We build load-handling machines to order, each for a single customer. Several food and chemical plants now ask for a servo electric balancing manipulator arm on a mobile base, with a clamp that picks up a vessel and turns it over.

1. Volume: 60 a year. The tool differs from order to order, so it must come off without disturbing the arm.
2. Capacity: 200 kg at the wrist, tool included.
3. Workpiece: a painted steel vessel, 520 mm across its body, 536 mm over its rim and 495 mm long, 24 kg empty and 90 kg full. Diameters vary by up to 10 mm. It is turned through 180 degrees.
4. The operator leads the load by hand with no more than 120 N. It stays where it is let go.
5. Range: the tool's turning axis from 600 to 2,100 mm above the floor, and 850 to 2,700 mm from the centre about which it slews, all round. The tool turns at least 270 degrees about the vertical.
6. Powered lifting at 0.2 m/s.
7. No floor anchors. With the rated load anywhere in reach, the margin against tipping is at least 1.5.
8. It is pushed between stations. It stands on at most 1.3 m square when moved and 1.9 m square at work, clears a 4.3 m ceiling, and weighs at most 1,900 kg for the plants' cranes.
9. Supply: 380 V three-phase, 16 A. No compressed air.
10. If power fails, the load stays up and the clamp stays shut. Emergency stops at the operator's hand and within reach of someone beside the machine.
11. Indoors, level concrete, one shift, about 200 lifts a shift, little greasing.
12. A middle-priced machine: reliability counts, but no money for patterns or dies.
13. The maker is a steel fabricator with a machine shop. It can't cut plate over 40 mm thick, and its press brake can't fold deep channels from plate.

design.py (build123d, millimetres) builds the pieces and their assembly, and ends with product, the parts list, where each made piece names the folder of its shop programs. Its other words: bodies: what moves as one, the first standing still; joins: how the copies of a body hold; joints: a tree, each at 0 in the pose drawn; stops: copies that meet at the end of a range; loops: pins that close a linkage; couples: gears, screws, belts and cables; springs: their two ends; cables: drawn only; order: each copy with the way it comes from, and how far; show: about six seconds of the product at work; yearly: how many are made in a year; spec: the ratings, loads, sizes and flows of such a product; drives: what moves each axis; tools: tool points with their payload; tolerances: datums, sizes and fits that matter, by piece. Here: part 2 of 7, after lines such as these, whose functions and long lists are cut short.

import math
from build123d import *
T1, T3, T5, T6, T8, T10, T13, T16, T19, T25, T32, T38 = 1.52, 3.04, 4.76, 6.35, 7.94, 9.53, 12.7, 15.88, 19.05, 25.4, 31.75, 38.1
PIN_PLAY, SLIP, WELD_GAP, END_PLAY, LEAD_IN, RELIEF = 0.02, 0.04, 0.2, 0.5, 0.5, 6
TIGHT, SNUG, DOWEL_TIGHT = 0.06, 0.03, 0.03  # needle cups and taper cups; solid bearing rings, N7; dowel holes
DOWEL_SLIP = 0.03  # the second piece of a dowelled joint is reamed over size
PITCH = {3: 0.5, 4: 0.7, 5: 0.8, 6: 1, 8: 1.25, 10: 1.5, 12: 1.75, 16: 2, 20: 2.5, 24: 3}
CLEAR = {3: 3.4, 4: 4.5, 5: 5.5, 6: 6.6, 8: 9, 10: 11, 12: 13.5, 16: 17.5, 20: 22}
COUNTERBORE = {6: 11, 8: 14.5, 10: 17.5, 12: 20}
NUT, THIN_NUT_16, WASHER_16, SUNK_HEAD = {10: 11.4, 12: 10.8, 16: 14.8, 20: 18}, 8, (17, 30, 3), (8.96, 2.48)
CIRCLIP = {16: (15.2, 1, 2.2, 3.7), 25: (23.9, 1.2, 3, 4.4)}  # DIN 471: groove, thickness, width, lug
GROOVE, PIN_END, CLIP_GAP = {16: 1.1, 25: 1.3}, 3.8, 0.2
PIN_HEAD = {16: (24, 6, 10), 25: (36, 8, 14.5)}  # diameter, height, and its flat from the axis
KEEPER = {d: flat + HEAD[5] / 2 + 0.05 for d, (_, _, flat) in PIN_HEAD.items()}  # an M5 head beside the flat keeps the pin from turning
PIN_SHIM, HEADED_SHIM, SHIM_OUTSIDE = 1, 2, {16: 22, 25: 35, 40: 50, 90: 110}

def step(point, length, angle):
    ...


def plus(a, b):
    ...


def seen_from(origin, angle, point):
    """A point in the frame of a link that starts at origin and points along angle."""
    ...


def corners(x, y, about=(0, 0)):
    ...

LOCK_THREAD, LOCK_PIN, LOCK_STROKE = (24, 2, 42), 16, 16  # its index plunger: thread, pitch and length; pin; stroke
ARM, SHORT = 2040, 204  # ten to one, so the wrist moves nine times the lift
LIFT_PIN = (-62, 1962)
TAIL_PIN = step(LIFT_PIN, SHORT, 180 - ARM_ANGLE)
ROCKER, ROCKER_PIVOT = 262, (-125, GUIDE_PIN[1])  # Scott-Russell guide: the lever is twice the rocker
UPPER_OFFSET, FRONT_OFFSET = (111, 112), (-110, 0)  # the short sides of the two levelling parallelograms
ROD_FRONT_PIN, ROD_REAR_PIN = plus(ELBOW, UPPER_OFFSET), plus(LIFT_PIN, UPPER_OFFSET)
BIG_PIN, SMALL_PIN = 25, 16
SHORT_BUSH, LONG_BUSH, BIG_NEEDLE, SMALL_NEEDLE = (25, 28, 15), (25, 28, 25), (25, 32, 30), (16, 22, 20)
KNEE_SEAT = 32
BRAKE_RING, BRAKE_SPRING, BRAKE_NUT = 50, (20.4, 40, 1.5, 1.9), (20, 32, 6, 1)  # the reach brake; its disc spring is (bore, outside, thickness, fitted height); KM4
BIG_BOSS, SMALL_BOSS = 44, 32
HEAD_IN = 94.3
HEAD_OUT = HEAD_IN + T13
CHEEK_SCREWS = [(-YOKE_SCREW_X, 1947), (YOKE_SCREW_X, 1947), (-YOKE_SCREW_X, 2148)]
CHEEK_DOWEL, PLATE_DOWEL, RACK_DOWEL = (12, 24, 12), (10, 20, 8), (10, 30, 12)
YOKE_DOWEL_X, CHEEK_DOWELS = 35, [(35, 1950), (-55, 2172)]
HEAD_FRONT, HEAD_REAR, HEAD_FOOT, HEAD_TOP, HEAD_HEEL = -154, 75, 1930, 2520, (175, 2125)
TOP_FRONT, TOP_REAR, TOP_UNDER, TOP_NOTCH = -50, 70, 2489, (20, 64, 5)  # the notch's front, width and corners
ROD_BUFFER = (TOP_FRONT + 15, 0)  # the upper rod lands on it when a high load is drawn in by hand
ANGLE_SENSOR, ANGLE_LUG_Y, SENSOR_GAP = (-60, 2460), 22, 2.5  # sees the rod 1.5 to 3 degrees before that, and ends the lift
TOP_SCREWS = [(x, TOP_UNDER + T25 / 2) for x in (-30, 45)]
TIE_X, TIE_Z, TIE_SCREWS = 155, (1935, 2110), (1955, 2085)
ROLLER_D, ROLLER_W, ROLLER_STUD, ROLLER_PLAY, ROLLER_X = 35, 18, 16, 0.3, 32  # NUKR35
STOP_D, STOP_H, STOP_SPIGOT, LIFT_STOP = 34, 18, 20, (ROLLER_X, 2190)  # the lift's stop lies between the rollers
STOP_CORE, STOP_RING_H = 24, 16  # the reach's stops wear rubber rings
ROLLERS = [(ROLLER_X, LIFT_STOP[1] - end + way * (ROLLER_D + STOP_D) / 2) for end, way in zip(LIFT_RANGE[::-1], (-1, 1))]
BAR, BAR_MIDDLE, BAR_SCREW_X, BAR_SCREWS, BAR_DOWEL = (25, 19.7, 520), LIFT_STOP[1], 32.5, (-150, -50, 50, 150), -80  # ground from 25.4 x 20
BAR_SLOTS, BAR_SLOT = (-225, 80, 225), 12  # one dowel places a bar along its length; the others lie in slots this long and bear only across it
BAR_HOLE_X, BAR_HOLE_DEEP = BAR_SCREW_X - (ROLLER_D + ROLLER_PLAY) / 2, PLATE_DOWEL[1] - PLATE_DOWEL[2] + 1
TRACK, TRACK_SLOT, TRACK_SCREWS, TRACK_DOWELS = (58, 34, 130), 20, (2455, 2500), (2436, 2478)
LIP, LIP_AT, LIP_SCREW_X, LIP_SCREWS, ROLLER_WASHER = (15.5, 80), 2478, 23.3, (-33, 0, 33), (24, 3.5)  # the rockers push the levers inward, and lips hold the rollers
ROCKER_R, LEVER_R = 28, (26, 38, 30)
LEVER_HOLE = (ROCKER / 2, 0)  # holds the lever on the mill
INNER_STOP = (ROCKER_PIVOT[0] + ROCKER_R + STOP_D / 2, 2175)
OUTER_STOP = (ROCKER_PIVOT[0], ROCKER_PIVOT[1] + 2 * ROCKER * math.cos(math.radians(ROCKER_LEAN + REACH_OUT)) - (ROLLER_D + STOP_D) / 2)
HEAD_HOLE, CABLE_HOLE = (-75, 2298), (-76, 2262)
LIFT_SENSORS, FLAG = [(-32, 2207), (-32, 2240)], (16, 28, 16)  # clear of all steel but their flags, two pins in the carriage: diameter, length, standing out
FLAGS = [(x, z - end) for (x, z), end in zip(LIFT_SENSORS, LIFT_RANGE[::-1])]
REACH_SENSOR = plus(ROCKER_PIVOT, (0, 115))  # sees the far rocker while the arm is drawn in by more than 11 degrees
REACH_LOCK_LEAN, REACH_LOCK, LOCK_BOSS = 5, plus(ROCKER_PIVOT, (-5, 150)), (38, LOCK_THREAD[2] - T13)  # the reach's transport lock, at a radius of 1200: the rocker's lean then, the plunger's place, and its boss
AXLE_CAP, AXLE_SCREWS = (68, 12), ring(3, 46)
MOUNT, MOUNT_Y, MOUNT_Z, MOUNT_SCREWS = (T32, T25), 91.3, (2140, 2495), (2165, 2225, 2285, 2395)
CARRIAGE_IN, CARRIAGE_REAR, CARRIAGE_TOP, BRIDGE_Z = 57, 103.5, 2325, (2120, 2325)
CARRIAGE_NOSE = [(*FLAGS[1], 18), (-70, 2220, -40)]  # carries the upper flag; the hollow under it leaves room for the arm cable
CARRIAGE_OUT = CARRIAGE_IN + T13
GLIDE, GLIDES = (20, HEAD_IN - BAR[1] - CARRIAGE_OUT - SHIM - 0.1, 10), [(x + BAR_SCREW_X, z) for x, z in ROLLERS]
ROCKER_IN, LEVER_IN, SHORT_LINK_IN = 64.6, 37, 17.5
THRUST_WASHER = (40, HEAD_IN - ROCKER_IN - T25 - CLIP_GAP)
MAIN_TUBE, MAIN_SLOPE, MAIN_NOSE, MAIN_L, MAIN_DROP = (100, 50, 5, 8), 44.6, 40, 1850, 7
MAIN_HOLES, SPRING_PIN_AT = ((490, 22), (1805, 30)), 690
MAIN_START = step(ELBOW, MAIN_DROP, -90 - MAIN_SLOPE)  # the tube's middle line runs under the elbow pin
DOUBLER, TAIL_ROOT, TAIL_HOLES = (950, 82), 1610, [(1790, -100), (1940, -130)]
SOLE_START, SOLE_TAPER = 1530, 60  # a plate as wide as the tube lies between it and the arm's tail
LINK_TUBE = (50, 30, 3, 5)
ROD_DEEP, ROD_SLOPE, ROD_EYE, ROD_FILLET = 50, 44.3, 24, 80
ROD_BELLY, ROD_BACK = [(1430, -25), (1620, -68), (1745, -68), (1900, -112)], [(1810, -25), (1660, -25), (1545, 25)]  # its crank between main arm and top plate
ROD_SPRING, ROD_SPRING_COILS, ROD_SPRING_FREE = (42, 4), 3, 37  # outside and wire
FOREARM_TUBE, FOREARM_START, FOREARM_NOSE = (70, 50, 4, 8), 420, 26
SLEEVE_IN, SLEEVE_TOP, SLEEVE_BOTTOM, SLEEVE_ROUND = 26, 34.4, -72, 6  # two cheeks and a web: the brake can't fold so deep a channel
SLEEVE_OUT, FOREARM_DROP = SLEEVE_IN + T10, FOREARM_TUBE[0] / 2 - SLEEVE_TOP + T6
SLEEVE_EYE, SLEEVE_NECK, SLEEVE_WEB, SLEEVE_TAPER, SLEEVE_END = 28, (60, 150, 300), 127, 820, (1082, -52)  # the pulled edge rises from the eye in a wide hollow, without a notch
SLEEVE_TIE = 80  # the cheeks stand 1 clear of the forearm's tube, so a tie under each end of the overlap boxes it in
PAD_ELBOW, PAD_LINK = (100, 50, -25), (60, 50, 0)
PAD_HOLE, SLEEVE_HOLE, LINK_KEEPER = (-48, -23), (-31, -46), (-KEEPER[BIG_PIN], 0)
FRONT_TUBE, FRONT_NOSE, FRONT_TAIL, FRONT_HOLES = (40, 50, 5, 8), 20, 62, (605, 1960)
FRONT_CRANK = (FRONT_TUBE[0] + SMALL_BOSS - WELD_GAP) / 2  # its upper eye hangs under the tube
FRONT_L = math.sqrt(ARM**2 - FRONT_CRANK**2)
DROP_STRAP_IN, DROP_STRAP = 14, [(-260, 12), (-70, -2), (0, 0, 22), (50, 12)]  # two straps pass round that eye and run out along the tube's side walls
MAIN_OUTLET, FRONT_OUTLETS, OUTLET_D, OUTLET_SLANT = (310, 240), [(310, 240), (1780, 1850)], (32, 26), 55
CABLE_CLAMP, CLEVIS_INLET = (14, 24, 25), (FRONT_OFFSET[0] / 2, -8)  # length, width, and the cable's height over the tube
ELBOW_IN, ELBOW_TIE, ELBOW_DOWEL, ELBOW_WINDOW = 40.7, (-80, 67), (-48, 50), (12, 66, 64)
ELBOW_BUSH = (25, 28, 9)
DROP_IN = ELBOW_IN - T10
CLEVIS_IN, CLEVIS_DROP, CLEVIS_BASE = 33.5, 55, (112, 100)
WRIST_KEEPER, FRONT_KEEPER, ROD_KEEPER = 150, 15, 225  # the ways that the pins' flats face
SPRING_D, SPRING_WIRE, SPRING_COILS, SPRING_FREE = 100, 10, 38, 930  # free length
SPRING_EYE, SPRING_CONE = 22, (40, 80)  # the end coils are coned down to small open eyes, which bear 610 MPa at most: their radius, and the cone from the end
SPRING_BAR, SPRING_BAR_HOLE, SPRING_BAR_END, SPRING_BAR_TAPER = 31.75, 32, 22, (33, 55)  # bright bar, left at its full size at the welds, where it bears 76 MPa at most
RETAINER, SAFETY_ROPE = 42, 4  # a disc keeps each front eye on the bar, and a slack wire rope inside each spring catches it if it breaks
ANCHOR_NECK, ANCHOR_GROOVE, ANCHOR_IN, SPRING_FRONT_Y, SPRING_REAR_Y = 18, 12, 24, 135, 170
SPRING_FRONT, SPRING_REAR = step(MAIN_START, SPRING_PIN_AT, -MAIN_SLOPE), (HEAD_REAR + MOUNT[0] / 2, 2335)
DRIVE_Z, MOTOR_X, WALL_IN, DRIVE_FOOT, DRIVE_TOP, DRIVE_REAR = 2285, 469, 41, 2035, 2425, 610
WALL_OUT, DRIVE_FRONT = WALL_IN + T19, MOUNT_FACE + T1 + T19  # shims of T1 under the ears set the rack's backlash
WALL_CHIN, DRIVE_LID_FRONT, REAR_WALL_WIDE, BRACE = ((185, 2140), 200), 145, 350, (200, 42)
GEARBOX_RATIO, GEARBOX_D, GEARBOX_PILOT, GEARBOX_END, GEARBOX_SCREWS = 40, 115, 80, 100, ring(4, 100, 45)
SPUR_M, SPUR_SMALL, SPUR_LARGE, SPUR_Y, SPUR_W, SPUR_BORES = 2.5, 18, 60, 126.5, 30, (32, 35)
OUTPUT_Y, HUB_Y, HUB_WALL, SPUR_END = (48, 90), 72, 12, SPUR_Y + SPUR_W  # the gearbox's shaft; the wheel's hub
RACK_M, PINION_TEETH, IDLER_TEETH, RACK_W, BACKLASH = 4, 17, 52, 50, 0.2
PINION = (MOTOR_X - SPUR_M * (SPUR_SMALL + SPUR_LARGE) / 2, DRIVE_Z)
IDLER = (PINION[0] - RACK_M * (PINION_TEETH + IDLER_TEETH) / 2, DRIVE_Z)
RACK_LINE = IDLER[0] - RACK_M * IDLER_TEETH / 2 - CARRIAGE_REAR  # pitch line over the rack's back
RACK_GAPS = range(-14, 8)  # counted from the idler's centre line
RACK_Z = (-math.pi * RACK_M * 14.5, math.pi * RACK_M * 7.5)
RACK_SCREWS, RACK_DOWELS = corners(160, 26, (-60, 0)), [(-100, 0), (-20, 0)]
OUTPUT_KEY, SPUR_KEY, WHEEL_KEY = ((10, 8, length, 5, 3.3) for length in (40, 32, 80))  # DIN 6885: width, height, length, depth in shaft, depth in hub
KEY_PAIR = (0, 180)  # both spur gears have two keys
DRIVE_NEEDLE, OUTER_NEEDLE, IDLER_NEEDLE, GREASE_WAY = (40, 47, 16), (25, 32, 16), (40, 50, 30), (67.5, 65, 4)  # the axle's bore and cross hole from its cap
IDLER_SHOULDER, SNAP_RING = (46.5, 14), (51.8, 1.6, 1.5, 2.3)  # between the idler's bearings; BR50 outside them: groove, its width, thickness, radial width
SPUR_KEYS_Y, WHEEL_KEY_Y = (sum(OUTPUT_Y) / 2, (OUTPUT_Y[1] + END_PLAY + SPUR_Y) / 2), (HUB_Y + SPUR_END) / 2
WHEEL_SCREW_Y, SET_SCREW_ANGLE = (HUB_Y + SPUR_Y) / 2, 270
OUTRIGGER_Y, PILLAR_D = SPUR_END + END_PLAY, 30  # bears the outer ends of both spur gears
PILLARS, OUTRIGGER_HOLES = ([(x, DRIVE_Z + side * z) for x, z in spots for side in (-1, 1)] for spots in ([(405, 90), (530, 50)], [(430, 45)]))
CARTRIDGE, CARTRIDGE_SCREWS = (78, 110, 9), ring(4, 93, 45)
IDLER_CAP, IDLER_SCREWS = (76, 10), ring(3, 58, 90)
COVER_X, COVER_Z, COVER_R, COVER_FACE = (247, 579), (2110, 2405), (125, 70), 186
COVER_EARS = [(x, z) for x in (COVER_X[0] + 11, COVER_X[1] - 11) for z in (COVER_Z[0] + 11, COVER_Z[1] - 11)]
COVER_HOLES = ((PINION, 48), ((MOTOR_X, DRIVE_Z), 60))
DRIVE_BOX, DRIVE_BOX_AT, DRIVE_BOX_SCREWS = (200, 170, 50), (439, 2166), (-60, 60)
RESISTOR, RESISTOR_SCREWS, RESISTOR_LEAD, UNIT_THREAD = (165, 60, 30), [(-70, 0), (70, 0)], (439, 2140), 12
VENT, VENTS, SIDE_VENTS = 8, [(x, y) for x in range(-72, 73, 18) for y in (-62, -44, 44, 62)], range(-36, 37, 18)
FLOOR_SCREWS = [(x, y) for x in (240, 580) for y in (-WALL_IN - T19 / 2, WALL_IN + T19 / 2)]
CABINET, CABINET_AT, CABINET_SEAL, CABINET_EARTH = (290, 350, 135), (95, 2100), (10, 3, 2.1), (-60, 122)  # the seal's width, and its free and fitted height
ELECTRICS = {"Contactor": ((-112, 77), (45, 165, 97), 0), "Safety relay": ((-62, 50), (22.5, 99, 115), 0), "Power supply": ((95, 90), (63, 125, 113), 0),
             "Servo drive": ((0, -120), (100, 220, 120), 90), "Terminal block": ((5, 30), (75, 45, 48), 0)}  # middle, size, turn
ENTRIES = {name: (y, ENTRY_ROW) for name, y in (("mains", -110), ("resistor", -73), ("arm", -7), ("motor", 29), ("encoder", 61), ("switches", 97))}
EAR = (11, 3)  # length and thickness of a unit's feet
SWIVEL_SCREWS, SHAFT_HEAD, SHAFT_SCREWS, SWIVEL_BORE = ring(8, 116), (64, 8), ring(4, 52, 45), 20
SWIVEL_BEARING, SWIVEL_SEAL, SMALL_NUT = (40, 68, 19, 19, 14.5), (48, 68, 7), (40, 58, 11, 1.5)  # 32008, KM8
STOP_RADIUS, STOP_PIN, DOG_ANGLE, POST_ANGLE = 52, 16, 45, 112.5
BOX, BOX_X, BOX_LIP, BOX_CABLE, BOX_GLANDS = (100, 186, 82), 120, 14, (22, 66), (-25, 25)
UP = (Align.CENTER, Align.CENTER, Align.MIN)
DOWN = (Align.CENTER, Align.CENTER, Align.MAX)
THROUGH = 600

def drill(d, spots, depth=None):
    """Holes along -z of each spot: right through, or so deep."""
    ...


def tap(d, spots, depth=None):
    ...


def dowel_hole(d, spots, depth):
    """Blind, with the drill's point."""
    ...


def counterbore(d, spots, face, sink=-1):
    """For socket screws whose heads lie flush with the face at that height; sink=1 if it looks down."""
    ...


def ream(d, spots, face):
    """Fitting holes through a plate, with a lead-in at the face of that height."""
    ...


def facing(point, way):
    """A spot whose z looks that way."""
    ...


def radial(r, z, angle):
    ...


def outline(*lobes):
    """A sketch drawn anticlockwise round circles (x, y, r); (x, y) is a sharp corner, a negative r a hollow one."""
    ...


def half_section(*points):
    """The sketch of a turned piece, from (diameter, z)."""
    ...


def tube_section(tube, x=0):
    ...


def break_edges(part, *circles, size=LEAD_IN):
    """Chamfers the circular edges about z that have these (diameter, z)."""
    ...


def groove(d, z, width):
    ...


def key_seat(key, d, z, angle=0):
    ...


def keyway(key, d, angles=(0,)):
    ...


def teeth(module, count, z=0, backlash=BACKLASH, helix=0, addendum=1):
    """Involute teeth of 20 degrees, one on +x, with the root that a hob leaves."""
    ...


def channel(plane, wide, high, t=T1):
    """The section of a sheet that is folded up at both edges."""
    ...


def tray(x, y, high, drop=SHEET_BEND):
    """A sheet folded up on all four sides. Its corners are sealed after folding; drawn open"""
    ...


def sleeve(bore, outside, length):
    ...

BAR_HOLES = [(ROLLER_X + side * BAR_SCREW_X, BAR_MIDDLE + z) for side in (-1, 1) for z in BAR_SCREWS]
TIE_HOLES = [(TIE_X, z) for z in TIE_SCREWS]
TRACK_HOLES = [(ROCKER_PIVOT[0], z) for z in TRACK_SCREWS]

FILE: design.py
PLATE_DOWELS = [(ROLLER_X + side * BAR_SCREW_X, BAR_MIDDLE + z) for side in (-1, 1) for z in (BAR_DOWEL, *BAR_SLOTS)] + [(ROCKER_PIVOT[0], z) for z in TRACK_DOWELS]
LIP_HOLES = [(side * LIP_SCREW_X, LIP_AT - HEAD_TOP + z) for side in (-1, 1) for z in LIP_SCREWS]


def head_plate(face):
    with BuildPart() as plate:
        extrude(outline((HEAD_FRONT, HEAD_FOOT), (HEAD_HEEL[0], HEAD_FOOT), HEAD_HEEL, (HEAD_REAR + 6, HEAD_HEEL[1] + 6, -6), (HEAD_REAR, HEAD_TOP), (HEAD_FRONT, HEAD_TOP)), T13)
        counterbore(8, TOP_SCREWS + TIE_HOLES + BAR_HOLES, face, -1 if face else 1)
        tap(12, CHEEK_SCREWS)
        tap(10, [INNER_STOP])
        tap(8, TRACK_HOLES + [HEAD_HOLE])
        drill(STOP_SPIGOT, [LIFT_STOP])
        drill(CHEEK_DOWEL[0] + DOWEL_SLIP, CHEEK_DOWELS)
        dowel_hole(PLATE_DOWEL[0] - DOWEL_TIGHT, [facing((*p, T13 - face), (0, 0, -1 if face else 1)) for p in PLATE_DOWELS], PLATE_DOWEL[2] + END_PLAY)
        tap(6, [plus(ROCKER_PIVOT, p) for p in AXLE_SCREWS])
        ream(BIG_PIN, [ROCKER_PIVOT], face)
        if not face:
            drill(12, LIFT_SENSORS + [REACH_SENSOR])  # M12 x 1
            drill(24, [CABLE_HOLE])
        else:
            drill(LOCK_THREAD[0], [REACH_LOCK])
    return plate.part


def make_near_head_plate():
    return head_plate(T13)


def make_far_head_plate():
    return head_plate(0)


def make_lift_stop():
    """Plug-welded from outside, and dressed flush."""
    with BuildPart() as stop:
        revolve(half_section((0, -T13), (STOP_SPIGOT - WELD_GAP, -T13), (STOP_SPIGOT - WELD_GAP, 0), (STOP_D, 0), (STOP_D, STOP_H), (0, STOP_H)))
        break_edges(stop, (STOP_SPIGOT - WELD_GAP, -T13), (STOP_D, STOP_H), size=1)
    return stop.part


def make_stop_post():
    rim, seat = (STOP_CORE + STOP_D) / 2, STOP_H - 10
    with BuildPart() as post:
        revolve(half_section((CLEAR[10], 0), (STOP_CORE, 0), (STOP_CORE, STOP_RING_H), (rim, STOP_RING_H), (rim, STOP_H), (COUNTERBORE[10], STOP_H), (COUNTERBORE[10], seat), (CLEAR[10], seat)))
        break_edges(post, (STOP_CORE, 0), (rim, STOP_H))
    return post.part


def make_lock_boss():
    """Carries the reach's index plunger, whose thread ends flush with the head plate's inner face."""
    return sleeve(LOCK_THREAD[0], *LOCK_BOSS)


def make_mount_bar():
    with BuildPart() as bar:
        Box(*MOUNT, MOUNT_Z[1] - MOUNT_Z[0], align=UP)
        tap(12, [facing((0, 0, z - MOUNT_Z[0]), (1, 0, 0)) for z in MOUNT_SCREWS])
        tap(16, [facing((0, 0, SPRING_REAR[1] - MOUNT_Z[0]), (0, 1, 0))])
    return bar.part


def make_top_plate():
    front, wide, r = TOP_NOTCH
    with BuildPart() as plate:
        extrude(outline((TOP_FRONT, -HEAD_IN), (TOP_REAR, -HEAD_IN), (TOP_REAR, -wide / 2), (front + r, r - wide / 2, -r), (front + r, wide / 2 - r, -r),
                        (TOP_REAR, wide / 2), (TOP_REAR, HEAD_IN), (TOP_FRONT, HEAD_IN)), T25)
        tap(8, [facing((x, side * HEAD_IN, T25 / 2), (0, side, 0)) for x, _ in TOP_SCREWS for side in (-1, 1)], 18)
        tap(8, [facing((*ROD_BUFFER, 0), (0, 0, -1))], 12)
    return plate.part


def make_switch_lug():
    """Hangs under the top plate beside the upper rod."""
    with BuildPart() as lug:
        extrude(outline((*ANGLE_SENSOR, 12), (TOP_FRONT + 35, TOP_UNDER), (TOP_FRONT, TOP_UNDER)), T6)
        drill(12, [ANGLE_SENSOR])  # M12 x 1
    return lug.part


def make_rear_tie():
    with BuildPart() as plate:
        extrude(outline((-HEAD_IN, TIE_Z[0]), (HEAD_IN, TIE_Z[0]), (HEAD_IN, TIE_Z[1]), (-HEAD_IN, TIE_Z[1])), T19)
        tap(8, [facing((side * HEAD_IN, z, T19 / 2), (side, 0, 0)) for z in TIE_SCREWS for side in (-1, 1)], 18)
    return plate.part


def make_guide_bar():
    """The rollers run on the face x = 0 and the glides on the top; both are ground and unbroken, as it is screwed on from behind."""
    wide, high, length = BAR
    with BuildPart() as bar:
        Box(wide, length, high, align=(Align.MIN, Align.CENTER, Align.MIN))
        tap(8, [facing((BAR_HOLE_X, y, 0), (0, 0, -1)) for y in BAR_SCREWS], 13)
        dowel_hole(PLATE_DOWEL[0] + DOWEL_SLIP, [facing((BAR_HOLE_X, BAR_DOWEL, 0), (0, 0, -1))], BAR_HOLE_DEEP)
        with BuildSketch():
            with Locations(*[(BAR_HOLE_X, y) for y in BAR_SLOTS]):
                SlotOverall(BAR_SLOT, PLATE_DOWEL[0] + DOWEL_SLIP, rotation=90)
        extrude(amount=BAR_HOLE_DEEP, mode=Mode.SUBTRACT)
    return bar.part


def make_lever_track():
    """Hangs from y = 0, the head plate's top edge."""
    wide, high, length = TRACK
    with BuildPart() as track:
        Box(wide, length, high, align=(Align.CENTER, Align.MAX, Align.MIN))
        with Locations((0, 0, high)):
            Box(ROLLER_D + ROLLER_PLAY, THROUGH, TRACK_SLOT, align=DOWN, mode=Mode.SUBTRACT)
        counterbore(8, [(0, z - HEAD_TOP) for z in TRACK_SCREWS], high - TRACK_SLOT)
        drill(PLATE_DOWEL[0] + DOWEL_SLIP, [(0, z - HEAD_TOP) for z in TRACK_DOWELS])
        tap(10, [(0, OUTER_STOP[1] - HEAD_TOP)])
        tap(4, [(*p, high) for p in LIP_HOLES], 9)
    return track.part


def make_track_lip():
    """Its outer edge is x = 0."""
    spots = [(LIP_SCREW_X - TRACK[0] / 2, y, T3) for y in LIP_SCREWS]
    with BuildPart() as lip:
        Box(*LIP, T3, align=(Align.MAX, Align.CENTER, Align.MIN))
        with Locations(*spots):
            CounterSinkHole(CLEAR[4] / 2, SUNK_HEAD[0] / 2 + 0.1, T3, 90)
    return lip.part


def make_roller_washer():
    return sleeve(ROLLER_STUD + WELD_GAP, *ROLLER_WASHER)


def make_rocker_axle():
    d, end = BIG_PIN - PIN_PLAY, ROCKER_IN - HEAD_OUT
    with BuildPart() as axle:
        revolve(half_section((0, end - PIN_END), (d, end - PIN_END), (d, 0), (AXLE_CAP[0], 0), (AXLE_CAP[0], AXLE_CAP[1]), (0, AXLE_CAP[1])))
        break_edges(axle, (d, end - PIN_END), AXLE_CAP)
        groove(CIRCLIP[BIG_PIN][0], end - CLIP_GAP - GROOVE[BIG_PIN], GROOVE[BIG_PIN])
        counterbore(6, AXLE_SCREWS, AXLE_CAP[1])
    return axle.part


def make_thrust_washer():
    return sleeve(BIG_PIN + WELD_GAP, *THRUST_WASHER)


def make_spring_anchor():
    groove_at = SPRING_REAR_Y - MOUNT_Y - MOUNT[1] / 2 - ANCHOR_GROOVE / 2
    top = groove_at + ANCHOR_GROOVE
    with BuildPart() as anchor:
        revolve(half_section((0, -ANCHOR_IN), (16, -ANCHOR_IN), (16, -RELIEF), (13, -RELIEF), (13, 0), (28, 0), (28, groove_at), (ANCHOR_NECK, groove_at), (ANCHOR_NECK, top), (42, top), (42, top + 10), (0, top + 10)))
        break_edges(anchor, (16, -ANCHOR_IN), (42, top + 10), size=1.5)
        drill(8, [facing((0, 0, groove_at / 2), (1, 0, 0))])  # for a tommy bar
    return anchor.part


# Carriage

def make_carriage_plate():
    with BuildPart() as plate:
        extrude(outline((*LIFT_PIN, 28), (CARRIAGE_REAR - 30, 1995, 30), (CARRIAGE_REAR, CARRIAGE_TOP), *CARRIAGE_NOSE), T13)
        ream(BIG_PIN, [LIFT_PIN], T13)
        ream(SMALL_PIN, [ROD_REAR_PIN], T13)
        ream(ROLLER_STUD, ROLLERS, T13)
        ream(GLIDE[2], GLIDES, T13)
        ream(FLAG[0] - DOWEL_TIGHT, FLAGS, T13)
    return plate.part


def make_glide():
    """Guides the carriage sideways on the rear bars; shim rings under it set the play."""
    d, high, spigot = GLIDE
    with BuildPart() as glide:
        revolve(half_section((0, -10), (spigot + DOWEL_TIGHT, -10), (spigot + DOWEL_TIGHT, 0), (d, 0), (d, high), (0, high)))
        break_edges(glide, (spigot + DOWEL_TIGHT, -10), (d, high))
    return glide.part


def make_carriage_bridge():
    """x runs up the rack from the drive's centre line."""
    low, high = (z - DRIVE_Z for z in BRIDGE_Z)
    with BuildPart() as bridge:
        extrude(outline((low, -CARRIAGE_IN), (high, -CARRIAGE_IN), (high, CARRIAGE_IN), (low, CARRIAGE_IN)), T19)
        counterbore(10, RACK_SCREWS, 0, 1)
        drill(RACK_DOWEL[0] - DOWEL_TIGHT, RACK_DOWELS)
    return bridge.part


def make_rack():
    top, flank = RACK_LINE + RACK_M, math.tan(math.radians(20))
    half = (math.pi * RACK_M + BACKLASH) / 4
    with BuildPart() as rack:
        extrude(outline((RACK_Z[0], -RACK_W / 2), (RACK_Z[1], -RACK_W / 2), (RACK_Z[1], RACK_W / 2), (RACK_Z[0], RACK_W / 2)), top)
        with BuildSketch(Plane.XZ):
            with Locations(*[(k * math.pi * RACK_M, RACK_LINE) for k in RACK_GAPS]):
                Polygon(*[(side * (half + z * flank), z) for side, z in ((-1, -1.25 * RACK_M), (1, -1.25 * RACK_M), (1, RACK_M), (-1, RACK_M))], align=None)
        extrude(amount=RACK_W, both=True, mode=Mode.SUBTRACT)
        tap(10, [facing((*p, 0), (0, 0, -1)) for p in RACK_SCREWS], 13.5)
        dowel_hole(RACK_DOWEL[0] - DOWEL_TIGHT, [facing((*p, 0), (0, 0, -1)) for p in RACK_DOWELS], RACK_DOWEL[2] + 2)
    return rack.part


# Pins and bosses

def pin(d, half, end=PIN_END):
    """Reaches through cheeks and shim rings that are twice half across, with a circlip groove at each end."""
    with BuildPart() as part:
        Cylinder((d - PIN_PLAY) / 2, 2 * (half + end))
        chamfer(part.edges().filter_by(GeomType.CIRCLE), LEAD_IN)
        for z in (half + CLIP_GAP, -half - CLIP_GAP - GROOVE[d]):
            groove(CIRCLIP[d][0], z, GROOVE[d])
    return part.part


def pin_flat(d, z):
    head, high, flat = PIN_HEAD[d]
    with Locations((flat, 0, z)):
        Box(head, head, high, align=(Align.MIN, Align.CENTER, Align.MIN), mode=Mode.SUBTRACT)


def headed_pin(d, half, kept=True):
    """Its head lies on the near cheek, with a flat toward +x for the keeper screw; shim rings and a circlip hold the far end."""
    (head, high, _), shank, end = PIN_HEAD[d], d - PIN_PLAY, -half - HEADED_SHIM - PIN_END
    with BuildPart() as part:
        revolve(half_section((0, end), (shank, end), (shank, half), (head, half), (head, half + high), (0, half + high)))
        break_edges(part, (shank, end), (head, half + high))
        groove(CIRCLIP[d][0], -half - HEADED_SHIM - CLIP_GAP - GROOVE[d], GROOVE[d])
        if kept:
            pin_flat(d, half)
    return part.part


def make_lift_pin():
    return pin(BIG_PIN, CARRIAGE_OUT + PIN_SHIM)


def make_guide_pin():
    return pin(BIG_PIN, LEVER_IN + T19)


SHORT_LINK_OUT = SHORT_LINK_IN + T10
BRAKE_THREAD = (-SHORT_LINK_OUT - BRAKE_SPRING[3] - BRAKE_NUT[2] - 0.6, -SHORT_LINK_OUT - BRAKE_SPRING[3])


def make_tail_pin():
    """The reach brake: a nut and a disc spring on its far end draw both short links onto friction rings beside the arm's tail."""
    (head, high, _), shank, end, shoulder = PIN_HEAD[BIG_PIN], BIG_PIN - PIN_PLAY, BRAKE_THREAD[0], 1 - SHORT_LINK_OUT
    with BuildPart() as part:
        revolve(half_section((0, end), (BRAKE_NUT[0], end), (BRAKE_NUT[0], shoulder), (shank, shoulder), (shank, SHORT_LINK_OUT), (head, SHORT_LINK_OUT),
                             (head, SHORT_LINK_OUT + high), (0, SHORT_LINK_OUT + high)))
        break_edges(part, (BRAKE_NUT[0], end), (shank, shoulder), (head, SHORT_LINK_OUT + high))
        pin_flat(BIG_PIN, SHORT_LINK_OUT)
    return part.part


def make_elbow_pin():
    return headed_pin(BIG_PIN, ELBOW_IN + T10, kept=False)


def make_link_pin():
    return headed_pin(BIG_PIN, SLEEVE_OUT + T5)


def make_wrist_pin():
    return headed_pin(BIG_PIN, CLEVIS_IN + T10)


def make_rod_rear_pin():
    """Its ends are short, to pass the guide bars."""
    return pin(SMALL_PIN, CARRIAGE_OUT + PIN_SHIM, PIN_END - PIN_SHIM)


def make_rod_front_pin():
    return headed_pin(SMALL_PIN, ELBOW_IN + T10)


def make_wrist_front_pin():
    return headed_pin(SMALL_PIN, CLEVIS_IN + T10)


def make_drop_pin():
    return pin(SMALL_PIN, ELBOW_IN + PIN_SHIM)


def make_knee_pin():
    """Pressed into the rocker up to its collar."""
    d, tight, seat, (wide, washer) = BIG_PIN - PIN_PLAY, KNEE_SEAT + TIGHT, 25, THRUST_WASHER
    end = ROCKER_IN - LEVER_IN
    collar = end - T19 - washer - CLIP_GAP
    with BuildPart() as part:
        revolve(half_section((0, -seat), (tight, -seat), (tight, 0), (wide, 0), (wide, collar), (d, collar), (d, end + PIN_END), (0, end + PIN_END)))
        break_edges(part, (tight, -seat), (d, end + PIN_END))
        groove(CIRCLIP[BIG_PIN][0], end + CLIP_GAP, GROOVE[BIG_PIN])
    return part.part


def make_lift_boss():
    return sleeve(BIG_NEEDLE[1], BIG_BOSS - WELD_GAP, 2 * (CARRIAGE_IN - END_PLAY))


def make_elbow_boss():
    """Its weld is dressed flush, where the sleeve passes."""
    return sleeve(LONG_BUSH[1], BIG_BOSS - WELD_GAP, 2 * (SLEEVE_IN - END_PLAY))


def make_guide_boss():
    return sleeve(SHORT_BUSH[1], BIG_BOSS - WELD_GAP, 2 * (SHORT_LINK_IN - END_PLAY))


def make_wrist_boss():
    return sleeve(BIG_NEEDLE[1], BIG_BOSS - WELD_GAP, 2 * (CLEVIS_IN - END_PLAY))


def make_rod_rear_boss():
    return sleeve(SMALL_NEEDLE[1], SMALL_BOSS - WELD_GAP, 2 * (CARRIAGE_IN - END_PLAY))


def make_rod_front_boss():
    return sleeve(SMALL_NEEDLE[1], SMALL_BOSS - WELD_GAP, 2 * (ELBOW_IN - END_PLAY))


def make_drop_boss():
    return sleeve(SMALL_NEEDLE[1], SMALL_BOSS - WELD_GAP, 2 * (DROP_IN - END_PLAY))


def make_wrist_front_boss():
    return sleeve(SMALL_NEEDLE[1], SMALL_BOSS - WELD_GAP, 2 * (CLEVIS_IN - END_PLAY))


def make_guide_spacer():
    return sleeve(BIG_PIN + WELD_GAP, 36, LEVER_IN - SHORT_LINK_OUT - CLIP_GAP)


# Links: x along the link, z along its pins

def make_rocker():
    with BuildPart() as rocker:
        extrude(outline((0, 0, ROCKER_R), (ROCKER, 0, ROCKER_R)), T25)
        ream(LONG_BUSH[1], [(0, 0)], T25)
        ream(KNEE_SEAT, [(ROCKER, 0)], T25)
        drill(CLEAR[16], [seen_from(ROCKER_PIVOT, 90 + REACH_LOCK_LEAN, REACH_LOCK)])  # for the transport lock's pin
    return rocker.part


def make_lever():
    foot, knee, top = (0, 0, LEVER_R[0]), (ROCKER, 0, LEVER_R[1]), (2 * ROCKER, 0, LEVER_R[2])
    with BuildPart() as lever:
        extrude(outline(foot, knee, top, knee), T19)
        ream(SHORT_BUSH[1], [foot[:2], knee[:2]], T19)
        ream(ROLLER_STUD, [top[:2]], T19)
        drill(CLEAR[6], [LEVER_HOLE])
    return lever.part


def make_short_link():
    with BuildPart() as link:
        extrude(outline((0, 0, 25), (SHORT, 0, 25)), T10)
        ream(BIG_PIN, [(0, 0), (SHORT, 0)], T10)
        tap(5, [(SHORT - KEEPER[BIG_PIN], 0)])
    return link.part


def cable_outlet(tube, d, hole, clamp):
    """In the far wall: the cable's way out, and the thread for its clamp."""
    for size, x in ((d, hole), (6, clamp)):
        drill(size, [facing((x, 0, -tube[1] / 2), (0, 0, -1))], 2 * tube[2])


def make_main_tube():
    """From the elbow toward the head."""
    with BuildPart() as tube:
        extrude(tube_section(MAIN_TUBE, -MAIN_NOSE), MAIN_NOSE + MAIN_L)
        drill(BIG_BOSS, [(0, MAIN_DROP)])
        drill(SPRING_BAR_HOLE, [(SPRING_PIN_AT, 0)])
        for x, d in MAIN_HOLES:
            drill(d, [(x, 0)])
        cable_outlet(MAIN_TUBE, OUTLET_D[0], *MAIN_OUTLET)
    return tube.part


def make_doubler():
    start, deep = DOUBLER
    with BuildPart() as plate:
        extrude(outline((start, -deep / 4), (start + 80, -deep / 2), (MAIN_L - 8, -deep / 2), (MAIN_L - 8, deep / 2), (start + 80, deep / 2), (start, deep / 4)), T5)
        drill(MAIN_HOLES[1][1], [(MAIN_HOLES[1][0], 0)])
    return plate.part


def make_tail_sole():
    """Flare welds fill the grooves at the main tube's lower corners, and lead the tail's load into its side walls."""
    half, full = MAIN_TUBE[1] / 2, SOLE_START + SOLE_TAPER
    with BuildPart() as plate:
        extrude(outline((SOLE_START, -half / 2), (full, -half), (MAIN_L, -half), (MAIN_L, half), (full, half), (SOLE_START, half / 2)), T10)
    return plate.part


def make_arm_tail():
    """Carries the lift pin and the short links' pin under the main tube's sole."""
    lift, tail = (seen_from(MAIN_START, -MAIN_SLOPE, p) for p in (LIFT_PIN, TAIL_PIN))
    face = -MAIN_TUBE[0] / 2 - T10
    with BuildPart() as plate:
        extrude(outline((TAIL_ROOT, face), (TAIL_ROOT, face - 8), (TAIL_ROOT, face - 212, -200), (*tail, 32), (*lift, 35), (MAIN_L, face)), T25)
        ream(LONG_BUSH[1], [tail], T25)
        drill(BIG_BOSS, [lift])
        drill(CLEAR[8], TAIL_HOLES)  # hold it on the mill
    return plate.part


SPRING_BAR_Y = SPRING_FRONT_Y + ANCHOR_GROOVE / 2 + 8

def make_spring_bar():
    (root, slim), inner = SPRING_BAR_TAPER, SPRING_FRONT_Y - ANCHOR_GROOVE / 2
    half = [(SPRING_BAR, root), (SPRING_BAR_END, slim), (SPRING_BAR_END, SPRING_BAR_Y), (0, SPRING_BAR_Y)]
    with BuildPart() as bar:
        revolve(half_section(*[(d, -z) for d, z in half[::-1]], *half))
        break_edges(bar, (SPRING_BAR_END, -SPRING_BAR_Y), (SPRING_BAR_END, SPRING_BAR_Y), size=1)
        for z in (inner, -inner - ANCHOR_GROOVE):
            groove(ANCHOR_NECK, z, ANCHOR_GROOVE)
        tap(8, [facing((0, 0, way * SPRING_BAR_Y), (0, 0, way)) for way in (-1, 1)], 13)
    return bar.part


def make_eye_retainer():
    with BuildPart() as disc:
        Cylinder(RETAINER / 2, T5, align=UP)
        drill(CLEAR[8], [(0, 0)])
    return disc.part


def make_spring():
    """An eye at each end; the coils are drawn as a plain tube"""
    (neck, body), mean = SPRING_CONE, SPRING_D - SPRING_WIRE
    line = [(2 * SPRING_EYE, neck), (mean, body), (mean, SPRING_FITTED - body), (2 * SPRING_EYE, SPRING_FITTED - neck)]
    with BuildPart() as spring:
        revolve(half_section(*[(d + SPRING_WIRE, z) for d, z in line], *[(d - SPRING_WIRE, z) for d, z in line[::-1]]))
        for z, way in ((SPRING_EYE, 1), (SPRING_FITTED - SPRING_EYE, -1)):
            with BuildSketch(Plane.XY.offset(z)) as wire:
                with Locations((SPRING_EYE, 0)):
                    Circle(SPRING_WIRE / 2 - 0.1)
            revolve(axis=Axis((0, 0, z), (0, way, 0)), revolution_arc=180)
            extrude(wire.sketch, way * (neck - SPRING_EYE + 1))
        Cylinder(SPRING_D, SPRING_FITTED, align=UP, mode=Mode.INTERSECT)
    return spring.part


def make_link_tube():
    with BuildPart() as tube:
        extrude(tube_section(LINK_TUBE), ARM - SHORT)
        drill(BIG_BOSS, [(0, 0), (ARM - SHORT, 0)])
    return tube.part


def make_upper_rod():
    """One plate, with no weld where it bends: inside the head it is cranked down behind the main arm to its pin on the carriage."""
    eye = seen_from(ROD_FRONT_PIN, -ROD_SLOPE, ROD_REAR_PIN)
    with BuildPart() as rod:
        with BuildSketch() as shape:
            add(outline((0, 0, ROD_DEEP / 2), *ROD_BELLY, (*eye, ROD_EYE), *ROD_BACK))
            fillet([v for v in shape.vertices() if (round(v.X, 2), round(v.Y, 2)) in ROD_BELLY + ROD_BACK], ROD_FILLET)
        extrude(amount=T19)
        drill(SMALL_BOSS, [(0, 0), eye])
    return rod.part


ROD_SPRING_FITTED = ELBOW_IN - T19 / 2


def make_rod_spring():
    """Takes up the upper rod's side play; the coils are drawn as a plain tube"""
    return washer(ROD_SPRING[0] - 2 * ROD_SPRING[1], ROD_SPRING[0], ROD_SPRING_FITTED)


def sleeve_cheek(side):
    """A side of the forearm's channel; x runs from the elbow up the forearm, so that the wrist lies at -x. Its outer face is z = T10 (side 1) or z = 0 (side -1)."""
    (end, low), (flat, rise, hollow), face = SLEEVE_END, SLEEVE_NECK, T10 * (side > 0)
    with BuildPart() as plate:
        extrude(outline((-end, SLEEVE_TOP), (-end, low), (-SLEEVE_TAPER, SLEEVE_BOTTOM), (-40, SLEEVE_BOTTOM), (0, 0, SLEEVE_EYE), (-flat, SLEEVE_EYE + hollow, -hollow), (-rise, SLEEVE_TOP)), T10)
        with BuildSketch(Plane.YZ):
            with Locations((SLEEVE_TOP, face)):
                Rectangle(2 * SLEEVE_ROUND, 2 * SLEEVE_ROUND)
            with Locations((SLEEVE_TOP - SLEEVE_ROUND, face - side * SLEEVE_ROUND)):
                Circle(SLEEVE_ROUND, mode=Mode.SUBTRACT)
        extrude(amount=-end, mode=Mode.SUBTRACT)
        drill(BIG_PIN, [(0, 0), (-SHORT, 0)])
        drill(CLEAR[6], [SLEEVE_HOLE])
        tap(5, [plus((-SHORT, 0), LINK_KEEPER)])
    return plate.part


def make_near_sleeve():
    return sleeve_cheek(1)


def make_far_sleeve():
    return sleeve_cheek(-1)


def make_sleeve_web():
    """Closes the channel; its seams are dressed flush, and its forked end leads the pull gently into the cheeks."""
    with BuildPart() as web:
        extrude(outline((-SLEEVE_END[0], -SLEEVE_IN), (-SLEEVE_WEB, -SLEEVE_IN), (-SLEEVE_WEB, SLEEVE_IN), (-SLEEVE_END[0], SLEEVE_IN)), T6)
        with BuildSketch():
            with Locations((-SLEEVE_WEB, 0)):
                Circle(SLEEVE_IN - 4)
        extrude(amount=T6, mode=Mode.SUBTRACT)
    return web.part


def make_sleeve_tie():
    with BuildPart() as tie:
        Box(SLEEVE_TIE, 2 * SLEEVE_IN, T6, align=UP)
    return tie.part


def pin_pad(size, d, hole):
    length, deep, middle = size
    with BuildPart() as pad:
        with BuildSketch():
            with Locations((middle, -7)):
                RectangleRounded(length, deep, 8)
        extrude(amount=T5)
        ream(BIG_PIN, [(0, 0)], T5)
        tap(d, [hole])
    return pad.part


def make_elbow_pad():
    return pin_pad(PAD_ELBOW, 6, PAD_HOLE)


def make_link_pad():
    return pin_pad(PAD_LINK, 5, LINK_KEEPER)


def make_forearm_tube():
    """From the wrist toward the elbow."""
    with BuildPart() as tube:
        extrude(tube_section(FOREARM_TUBE, -FOREARM_NOSE), FOREARM_NOSE + ARM - FOREARM_START)
        drill(BIG_BOSS, [(0, FOREARM_DROP)])
    return tube.part


def make_front_tube():
    top = FRONT_TUBE[0] / 2
    with BuildPart() as tube:
        extrude(tube_section(FRONT_TUBE, -FRONT_NOSE), FRONT_NOSE + FRONT_L + FRONT_TAIL)
        drill(SMALL_BOSS, [(0, 0)])
        drill(20, [facing((x, top, 0), (0, 1, 0)) for x in FRONT_HOLES], 10)
        for outlet in FRONT_OUTLETS:
            cable_outlet(FRONT_TUBE, OUTLET_D[1], *outlet)
    return tube.part


def make_drop_strap():
    """Drawn about the front rod's upper pin; its straight edge lies on the tube."""
    top, r = FRONT_CRANK - FRONT_TUBE[0] / 2, SMALL_BOSS / 2
    with BuildPart() as strap:
        extrude(outline((DROP_STRAP[0][0], top), *DROP_STRAP, (DROP_STRAP[-1][0], top), (r, top), (0, 0, -r), (-r, top)), T6)
    return strap.part


def make_elbow_plate():
    with BuildPart() as plate:
        extrude(outline((0, 0, 31), (*UPPER_OFFSET, 22), (*ELBOW_TIE, 33)), T10)
        drill(ELBOW_WINDOW[2], [ELBOW_WINDOW[:2]])
        ream(ELBOW_BUSH[1], [(0, 0)], T10)
        ream(SMALL_PIN, [UPPER_OFFSET], T10)
        tap(5, [step(UPPER_OFFSET, KEEPER[SMALL_PIN], ROD_KEEPER)])
        drill(CLEAR[12], [ELBOW_TIE])
        drill(10, [ELBOW_DOWEL])
    return plate.part


def make_drop_lug():
    """Brings the front rod's pivot level with the elbow pin, as it is at the wrist."""
    with BuildPart() as lug:
        extrude(outline((*FRONT_OFFSET, 16), (*ELBOW_DOWEL, 13), (*ELBOW_TIE, 18)), T10)
        ream(SMALL_PIN, [FRONT_OFFSET], T10)
        tap(12, [ELBOW_TIE])
        drill(10 - DOWEL_TIGHT, [ELBOW_DOWEL])
    return lug.part


CLEVIS_KEEPERS = [step((0, 0), KEEPER[BIG_PIN], WRIST_KEEPER), step(FRONT_OFFSET, KEEPER[SMALL_PIN], FRONT_KEEPER)]


def clevis_cheek(d, holes):
    middle, half = FRONT_OFFSET[0] / 2, CLEVIS_BASE[0] / 2 - 6
    with BuildPart() as plate:
        extrude(outline((middle - half, -CLEVIS_DROP), (middle + half, -CLEVIS_DROP), (0, 0, 26), (*FRONT_OFFSET, 26)), T10)
        ream(BIG_PIN, [(0, 0)], T10)
        ream(SMALL_PIN, [FRONT_OFFSET], T10)
        drill(d, holes)
    return plate.part


def make_near_clevis_cheek():
    return clevis_cheek(5, CLEVIS_KEEPERS)


def make_far_clevis_cheek():
    return clevis_cheek(20, [CLEVIS_INLET])


DOG, STOP_POST = step((0, 0), STOP_RADIUS, DOG_ANGLE), step((0, 0), STOP_RADIUS, POST_ANGLE)


def make_clevis_base():
    with BuildPart() as plate:
        Box(*CLEVIS_BASE, T16, align=UP)
        ream(SWIVEL_BEARING[0], [(0, 0)], T16)
        tap(6, SHAFT_SCREWS)
        drill(STOP_PIN - DOWEL_TIGHT, [DOG])
    return plate.part


# Lift drive: its walls, outrigger and gear cover are drawn in (x, z)

def drive_wall(near):
    chin, toe = WALL_CHIN
    motor = (MOTOR_X, DRIVE_Z)
    with BuildPart() as wall:
        extrude(outline((DRIVE_FRONT, chin[1]), chin, (toe, DRIVE_FOOT), (DRIVE_REAR, DRIVE_FOOT), (DRIVE_REAR, DRIVE_TOP - T13), (DRIVE_FRONT, DRIVE_TOP - T13)), T19)
        ream(IDLER_NEEDLE[0], [IDLER], T19 * near)
        tap(6, [facing((x, DRIVE_FOOT, T19 / 2), (0, -1, 0)) for x, y in FLOOR_SCREWS if y > 0], 12)
        if near:
            ream(CARTRIDGE[0], [PINION], T19)
            ream(GEARBOX_PILOT, [motor], T19)
            drill(CLEAR[10], [plus(motor, p) for p in GEARBOX_SCREWS])
            tap(12, PILLARS)
            drill(12, [RESISTOR_LEAD])
            tap(6, COVER_EARS + [plus(PINION, p) for p in CARTRIDGE_SCREWS])
        else:
            ream(DRIVE_NEEDLE[1], [PINION], 0)
            drill(GEARBOX_D + 2, [motor])
            tap(6, [plus(IDLER, p) for p in IDLER_SCREWS])
    return wall.part


def make_near_wall():
    return drive_wall(True)


def make_far_wall():
    return drive_wall(False)


def make_drive_ear():
    with BuildPart() as ear:
        extrude(outline((WALL_IN, MOUNT_Z[0]), (HEAD_OUT, MOUNT_Z[0]), (HEAD_OUT, DRIVE_TOP), (WALL_IN, DRIVE_TOP)), T19)
        drill(CLEAR[12], [(MOUNT_Y, z) for z in MOUNT_SCREWS])
    return ear.part


def make_drive_shim():
    """Stacked from thinner leaves until rack and idler mesh with their backlash."""
    with BuildPart() as shim:
        with BuildSketch():
            with Locations((0, (MOUNT_Z[0] + DRIVE_TOP) / 2)):
                Rectangle(MOUNT[1], DRIVE_TOP - MOUNT_Z[0])
        extrude(amount=T1)
        drill(CLEAR[12], [(0, z) for z in MOUNT_SCREWS])
    return shim.part


def make_drive_lid():
    with BuildPart() as lid:
        extrude(outline((DRIVE_LID_FRONT, -WALL_OUT), (DRIVE_REAR, -WALL_OUT), (DRIVE_REAR, WALL_OUT), (DRIVE_LID_FRONT, WALL_OUT)), T13)
    return lid.part


def foot_holes(size, turn=0):
    """In the feet of an electric unit: two, or four if it is wide."""
    x, y, _ = size
    return sorted({p[::-1] if turn else p for p in corners(x - 30 if x > 60 else 0, y + EAR[0] + 1)})


UNIT_SCREWS = [plus(middle, p) for middle, size, turn in ELECTRICS.values() for p in foot_holes(size, turn)]


def make_rear_wall():
    """It reaches out behind the whole cabinet."""
    with BuildPart() as wall:
        with BuildSketch() as shape:
            with Locations((0, (DRIVE_TOP + DRIVE_FOOT) / 2)):
                Rectangle(REAR_WALL_WIDE, DRIVE_TOP - DRIVE_FOOT)
            with Locations(CABINET_AT):
                Rectangle(*CABINET[:2])
            fillet(shape.vertices(), 3)
        extrude(amount=T6)
        tap(4, [plus(CABINET_AT, p) for p in UNIT_SCREWS])
        tap(5, [plus(CABINET_AT, CABINET_EARTH)])
        drill(20, [plus(CABINET_AT, p) for p in ENTRIES.values()])  # M20 x 1.5
    return wall.part


def make_brace():
    (start, wide), out = BRACE, -REAR_WALL_WIDE / 2 + 3
    inner = start + wide * (DRIVE_REAR - start) / (-out - WALL_OUT)
    with BuildPart() as brace:
        extrude(outline((start, -WALL_OUT), (start, -WALL_OUT - 4), (DRIVE_REAR, out), (DRIVE_REAR, out + wide), (inner, -WALL_OUT)), T13)
    return brace.part


def make_drive_floor():
    with BuildPart() as floor:
        extrude(outline((WALL_CHIN[1], -WALL_OUT), (DRIVE_REAR, -WALL_OUT), (DRIVE_REAR, WALL_OUT), (WALL_CHIN[1], WALL_OUT)), T3)
        drill(CLEAR[6], FLOOR_SCREWS)
    return floor.part


def make_cartridge():
    (pilot, flange, high), bore = CARTRIDGE, DRIVE_NEEDLE[1]
    with BuildPart() as cartridge:
        revolve(half_section((bore, -T19), (pilot - SLIP, -T19), (pilot - SLIP, 0), (flange, 0), (flange, high), (bore, high)))
        break_edges(cartridge, (bore, -T19), (pilot - SLIP, -T19), (flange, high), (bore, high))
        counterbore(6, CARTRIDGE_SCREWS, high)
    return cartridge.part


def make_pinion_shaft():
    """z = 0 is the arm's plane; the spur wheel sits at the top."""
    d, seat, journal = (size - PIN_PLAY for size in (DRIVE_NEEDLE[0], SPUR_BORES[1], BIG_PIN))
    collar, end = WALL_IN - END_PLAY, OUTRIGGER_Y + T19
    with BuildPart() as shaft:
        revolve(half_section((0, -WALL_OUT), (d, -WALL_OUT), (d, -collar), (54, -collar), (54, collar), (d, collar), (d, HUB_Y), (seat, HUB_Y), (seat, SPUR_END),
                             (journal, SPUR_END), (journal, end), (0, end)))
        break_edges(shaft, (d, -WALL_OUT), (seat, SPUR_END), (journal, end))
        extrude(teeth(RACK_M, PINION_TEETH, -RACK_W / 2 - 2), RACK_W + 4)
        for angle in KEY_PAIR:
            key_seat(WHEEL_KEY, SPUR_BORES[1], WHEEL_KEY_Y, angle)
    return shaft.part


IDLER_RING_Y = IDLER_SHOULDER[1] / 2 + IDLER_NEEDLE[2]


def make_idler():
    """Each bearing is pressed in to the shoulder, and a snap ring keeps it there."""
    hub, bore, (shoulder, wide), (slot, slot_wide, _, _) = WALL_IN - END_PLAY, IDLER_NEEDLE[1] - SNUG, IDLER_SHOULDER, SNAP_RING
    half = [(shoulder, wide / 2), (bore, wide / 2), (bore, IDLER_RING_Y), (slot, IDLER_RING_Y), (slot, IDLER_RING_Y + slot_wide), (bore, IDLER_RING_Y + slot_wide), (bore, hub), (70, hub)]
    with BuildPart() as idler:
        extrude(teeth(RACK_M, IDLER_TEETH, -RACK_W / 2), RACK_W)
        drill(60, [(0, 0)])
        revolve(half_section(*half, *[(d, -z) for d, z in half[::-1]]))
        break_edges(idler, (bore, -hub), (70, -hub), (70, hub), (bore, hub))
    return idler.part


def make_idler_axle():
    """Grease reaches both bearings through its bore and a level cross hole, where they carry nothing."""
    d, end, (deep, cross, wide) = IDLER_NEEDLE[0] - PIN_PLAY, 0.5 - 2 * WALL_OUT, GREASE_WAY
    with BuildPart() as axle:
        revolve(half_section((0, end), (d, end), (d, 0), (IDLER_CAP[0], 0), IDLER_CAP, (0, IDLER_CAP[1])))
        break_edges(axle, (d, end), IDLER_CAP, size=1)
        drill(CLEAR[6], IDLER_SCREWS)
        tap(8, [(0, 0, IDLER_CAP[1])], 9)
        dowel_hole(8 - PITCH[8], [(0, 0, IDLER_CAP[1])], deep)
        drill(wide, [facing((d / 2, 0, IDLER_CAP[1] - cross), (1, 0, 0))], d / 2)
    return axle.part


def make_coupling():
    """Joins the gearbox's shaft and the spur pinion's; a set screw holds it on each."""
    bore, outside, start = SPUR_BORES[0], SPUR_BORES[0] + 2 * HUB_WALL, OUTPUT_Y[0]
    with BuildPart() as coupling:
        revolve(half_section((bore, start), (outside, start), (outside, SPUR_Y), (bore, SPUR_Y)))
        break_edges(coupling, (bore, start), (outside, start), (outside, SPUR_Y), (bore, SPUR_Y))
        keyway(SPUR_KEY, bore, KEY_PAIR)
        drill(8, [radial(outside / 2, y, SET_SCREW_ANGLE) for y in SPUR_KEYS_Y], outside / 2)
    return coupling.part


def make_spur_pinion():
    stub, journal, start, end = SPUR_BORES[0] - PIN_PLAY, BIG_PIN - PIN_PLAY, OUTPUT_Y[1] + END_PLAY, OUTRIGGER_Y + T19
    with BuildPart() as pinion:
        revolve(half_section((0, start), (stub, start), (stub, SPUR_END), (journal, SPUR_END), (journal, end), (0, end)))
        break_edges(pinion, (stub, start), (journal, end))
        extrude(teeth(SPUR_M, SPUR_SMALL, SPUR_Y), SPUR_W)
        for angle in KEY_PAIR:
            key_seat(SPUR_KEY, SPUR_BORES[0], SPUR_KEYS_Y[1], angle)
    return pinion.part


def make_spur_wheel():
    bore, hub = SPUR_BORES[1], SPUR_BORES[1] + 2 * HUB_WALL
    with BuildPart() as wheel:
        extrude(teeth(SPUR_M, SPUR_LARGE, SPUR_Y), SPUR_W)
        with Locations((0, 0, HUB_Y)):
            Cylinder(hub / 2, SPUR_Y - HUB_Y, align=UP)
        drill(bore, [(0, 0)])
        break_edges(wheel, (bore, HUB_Y), (hub, HUB_Y), (bore, SPUR_END))
        keyway(WHEEL_KEY, bore, KEY_PAIR)
        drill(8, [radial(hub / 2, WHEEL_SCREW_Y, SET_SCREW_ANGLE)], hub / 2)
    return wheel.part


def make_pillar():
    return sleeve(CLEAR[12], PILLAR_D, OUTRIGGER_Y - WALL_OUT)


def make_outrigger():
    lobes = [(*PILLARS[k], PILLAR_D / 2 + 1) for k in (0, 2, 3, 1)]
    with BuildPart() as plate:
        extrude(outline((*PINION, 34), *lobes), T19)
        ream(OUTER_NEEDLE[1], [PINION, (MOTOR_X, DRIVE_Z)], T19)
        counterbore(12, PILLARS, T19)
        drill(CLEAR[8], OUTRIGGER_HOLES)  # hold it on the mill, and take a puller
    return plate.part


def cover_outline(inset=0):
    (x0, x1), (z0, z1), (front, rear) = COVER_X, COVER_Z, COVER_R
    return outline((x0 + front, z0 + front, front - inset), (x1 - rear, z0 + rear, rear - inset), (x1 - rear, z1 - rear, rear - inset), (x0 + front, z1 - front, front - inset))


def make_cover_flange():
    (x0, x1), (z0, z1) = COVER_X, COVER_Z
    with BuildPart() as flange:
        extrude(outline((x0 + 7, z0 + 7, 11), (x1 - 7, z0 + 7, 11), (x1 - 7, z1 - 7, 11), (x0 + 7, z1 - 7, 11)), T3)
        extrude(cover_outline(10), T3, mode=Mode.SUBTRACT)
        drill(CLEAR[6], COVER_EARS)
    return flange.part


COVER_BAND = COVER_FACE - WALL_OUT - T3 - T6


def make_cover_band():
    with BuildPart() as band:
        extrude(cover_outline(), COVER_BAND)
        extrude(cover_outline(T3), COVER_BAND, mode=Mode.SUBTRACT)
    return band.part


BOX_MOUNT_Z = DRIVE_BOX_AT[1] - DRIVE_BOX[2] / 2 - 1


def make_cover_face():
    with BuildPart() as face:
        extrude(cover_outline(), T6)
        for at, d in COVER_HOLES:
            drill(d, [at])
        drill(12, [RESISTOR_LEAD])
        tap(5, [(DRIVE_BOX_AT[0] + x, BOX_MOUNT_Z) for x in DRIVE_BOX_SCREWS])
    return face.part


def lid_screws(x, y, z):
    return [facing((side * x / 2, along * (y / 2 - 25), z), (side, 0, 0)) for side in (-1, 1) for along in (-1, 1)]


def make_drive_box():
    """Houses the braking resistor. It hangs mouth down, with its +y side on the gear cover."""
    x, y, high = DRIVE_BOX
    with BuildPart() as box:
        tray(x, y, high)
        drill(VENT, [facing((-x / 2, at, 16), (-1, 0, 0)) for at in SIDE_VENTS], 5)
        drill(CLEAR[5], [facing((at, y / 2, DRIVE_BOX_AT[1] - BOX_MOUNT_Z), (0, 1, 0)) for at in DRIVE_BOX_SCREWS], 5)
        drill(12, [facing((0, y / 2, DRIVE_BOX_AT[1] - RESISTOR_LEAD[1]), (0, 1, 0))], 5)
        drill(2.8, lid_screws(x, y, high + T1 - BOX_LIP + 5), 5)
    return box.part


def box_lid(x, y, holes):
    with BuildPart() as lid:
        extrude(channel(Plane.XZ, x + 2 * (T1 + 0.3), BOX_LIP), y / 2, both=True)
        drill(3.8, lid_screws(x + 2 * (T1 + 0.3), y, BOX_LIP - 5), 5)
        for d, spots in holes.items():
            drill(d, spots)
    return lid.part


def make_drive_box_lid():
    return box_lid(*DRIVE_BOX[:2], {VENT: VENTS, CLEAR[4]: RESISTOR_SCREWS})


CABINET_LIDS = CABINET[2] + CABINET_SEAL[2] + T1


def make_cabinet():
    """The units' screws hold it on the rear wall."""
    x, y, high = CABINET
    with BuildPart() as cabinet:
        tray(x, y, high, 0)
        drill(CLEAR[4], UNIT_SCREWS)
        drill(CLEAR[5], [CABINET_EARTH])
        drill(21, ENTRIES.values())
        drill(2.8, lid_screws(x, y, CABINET_LIDS - BOX_LIP + 5), 5)
    return cabinet.part
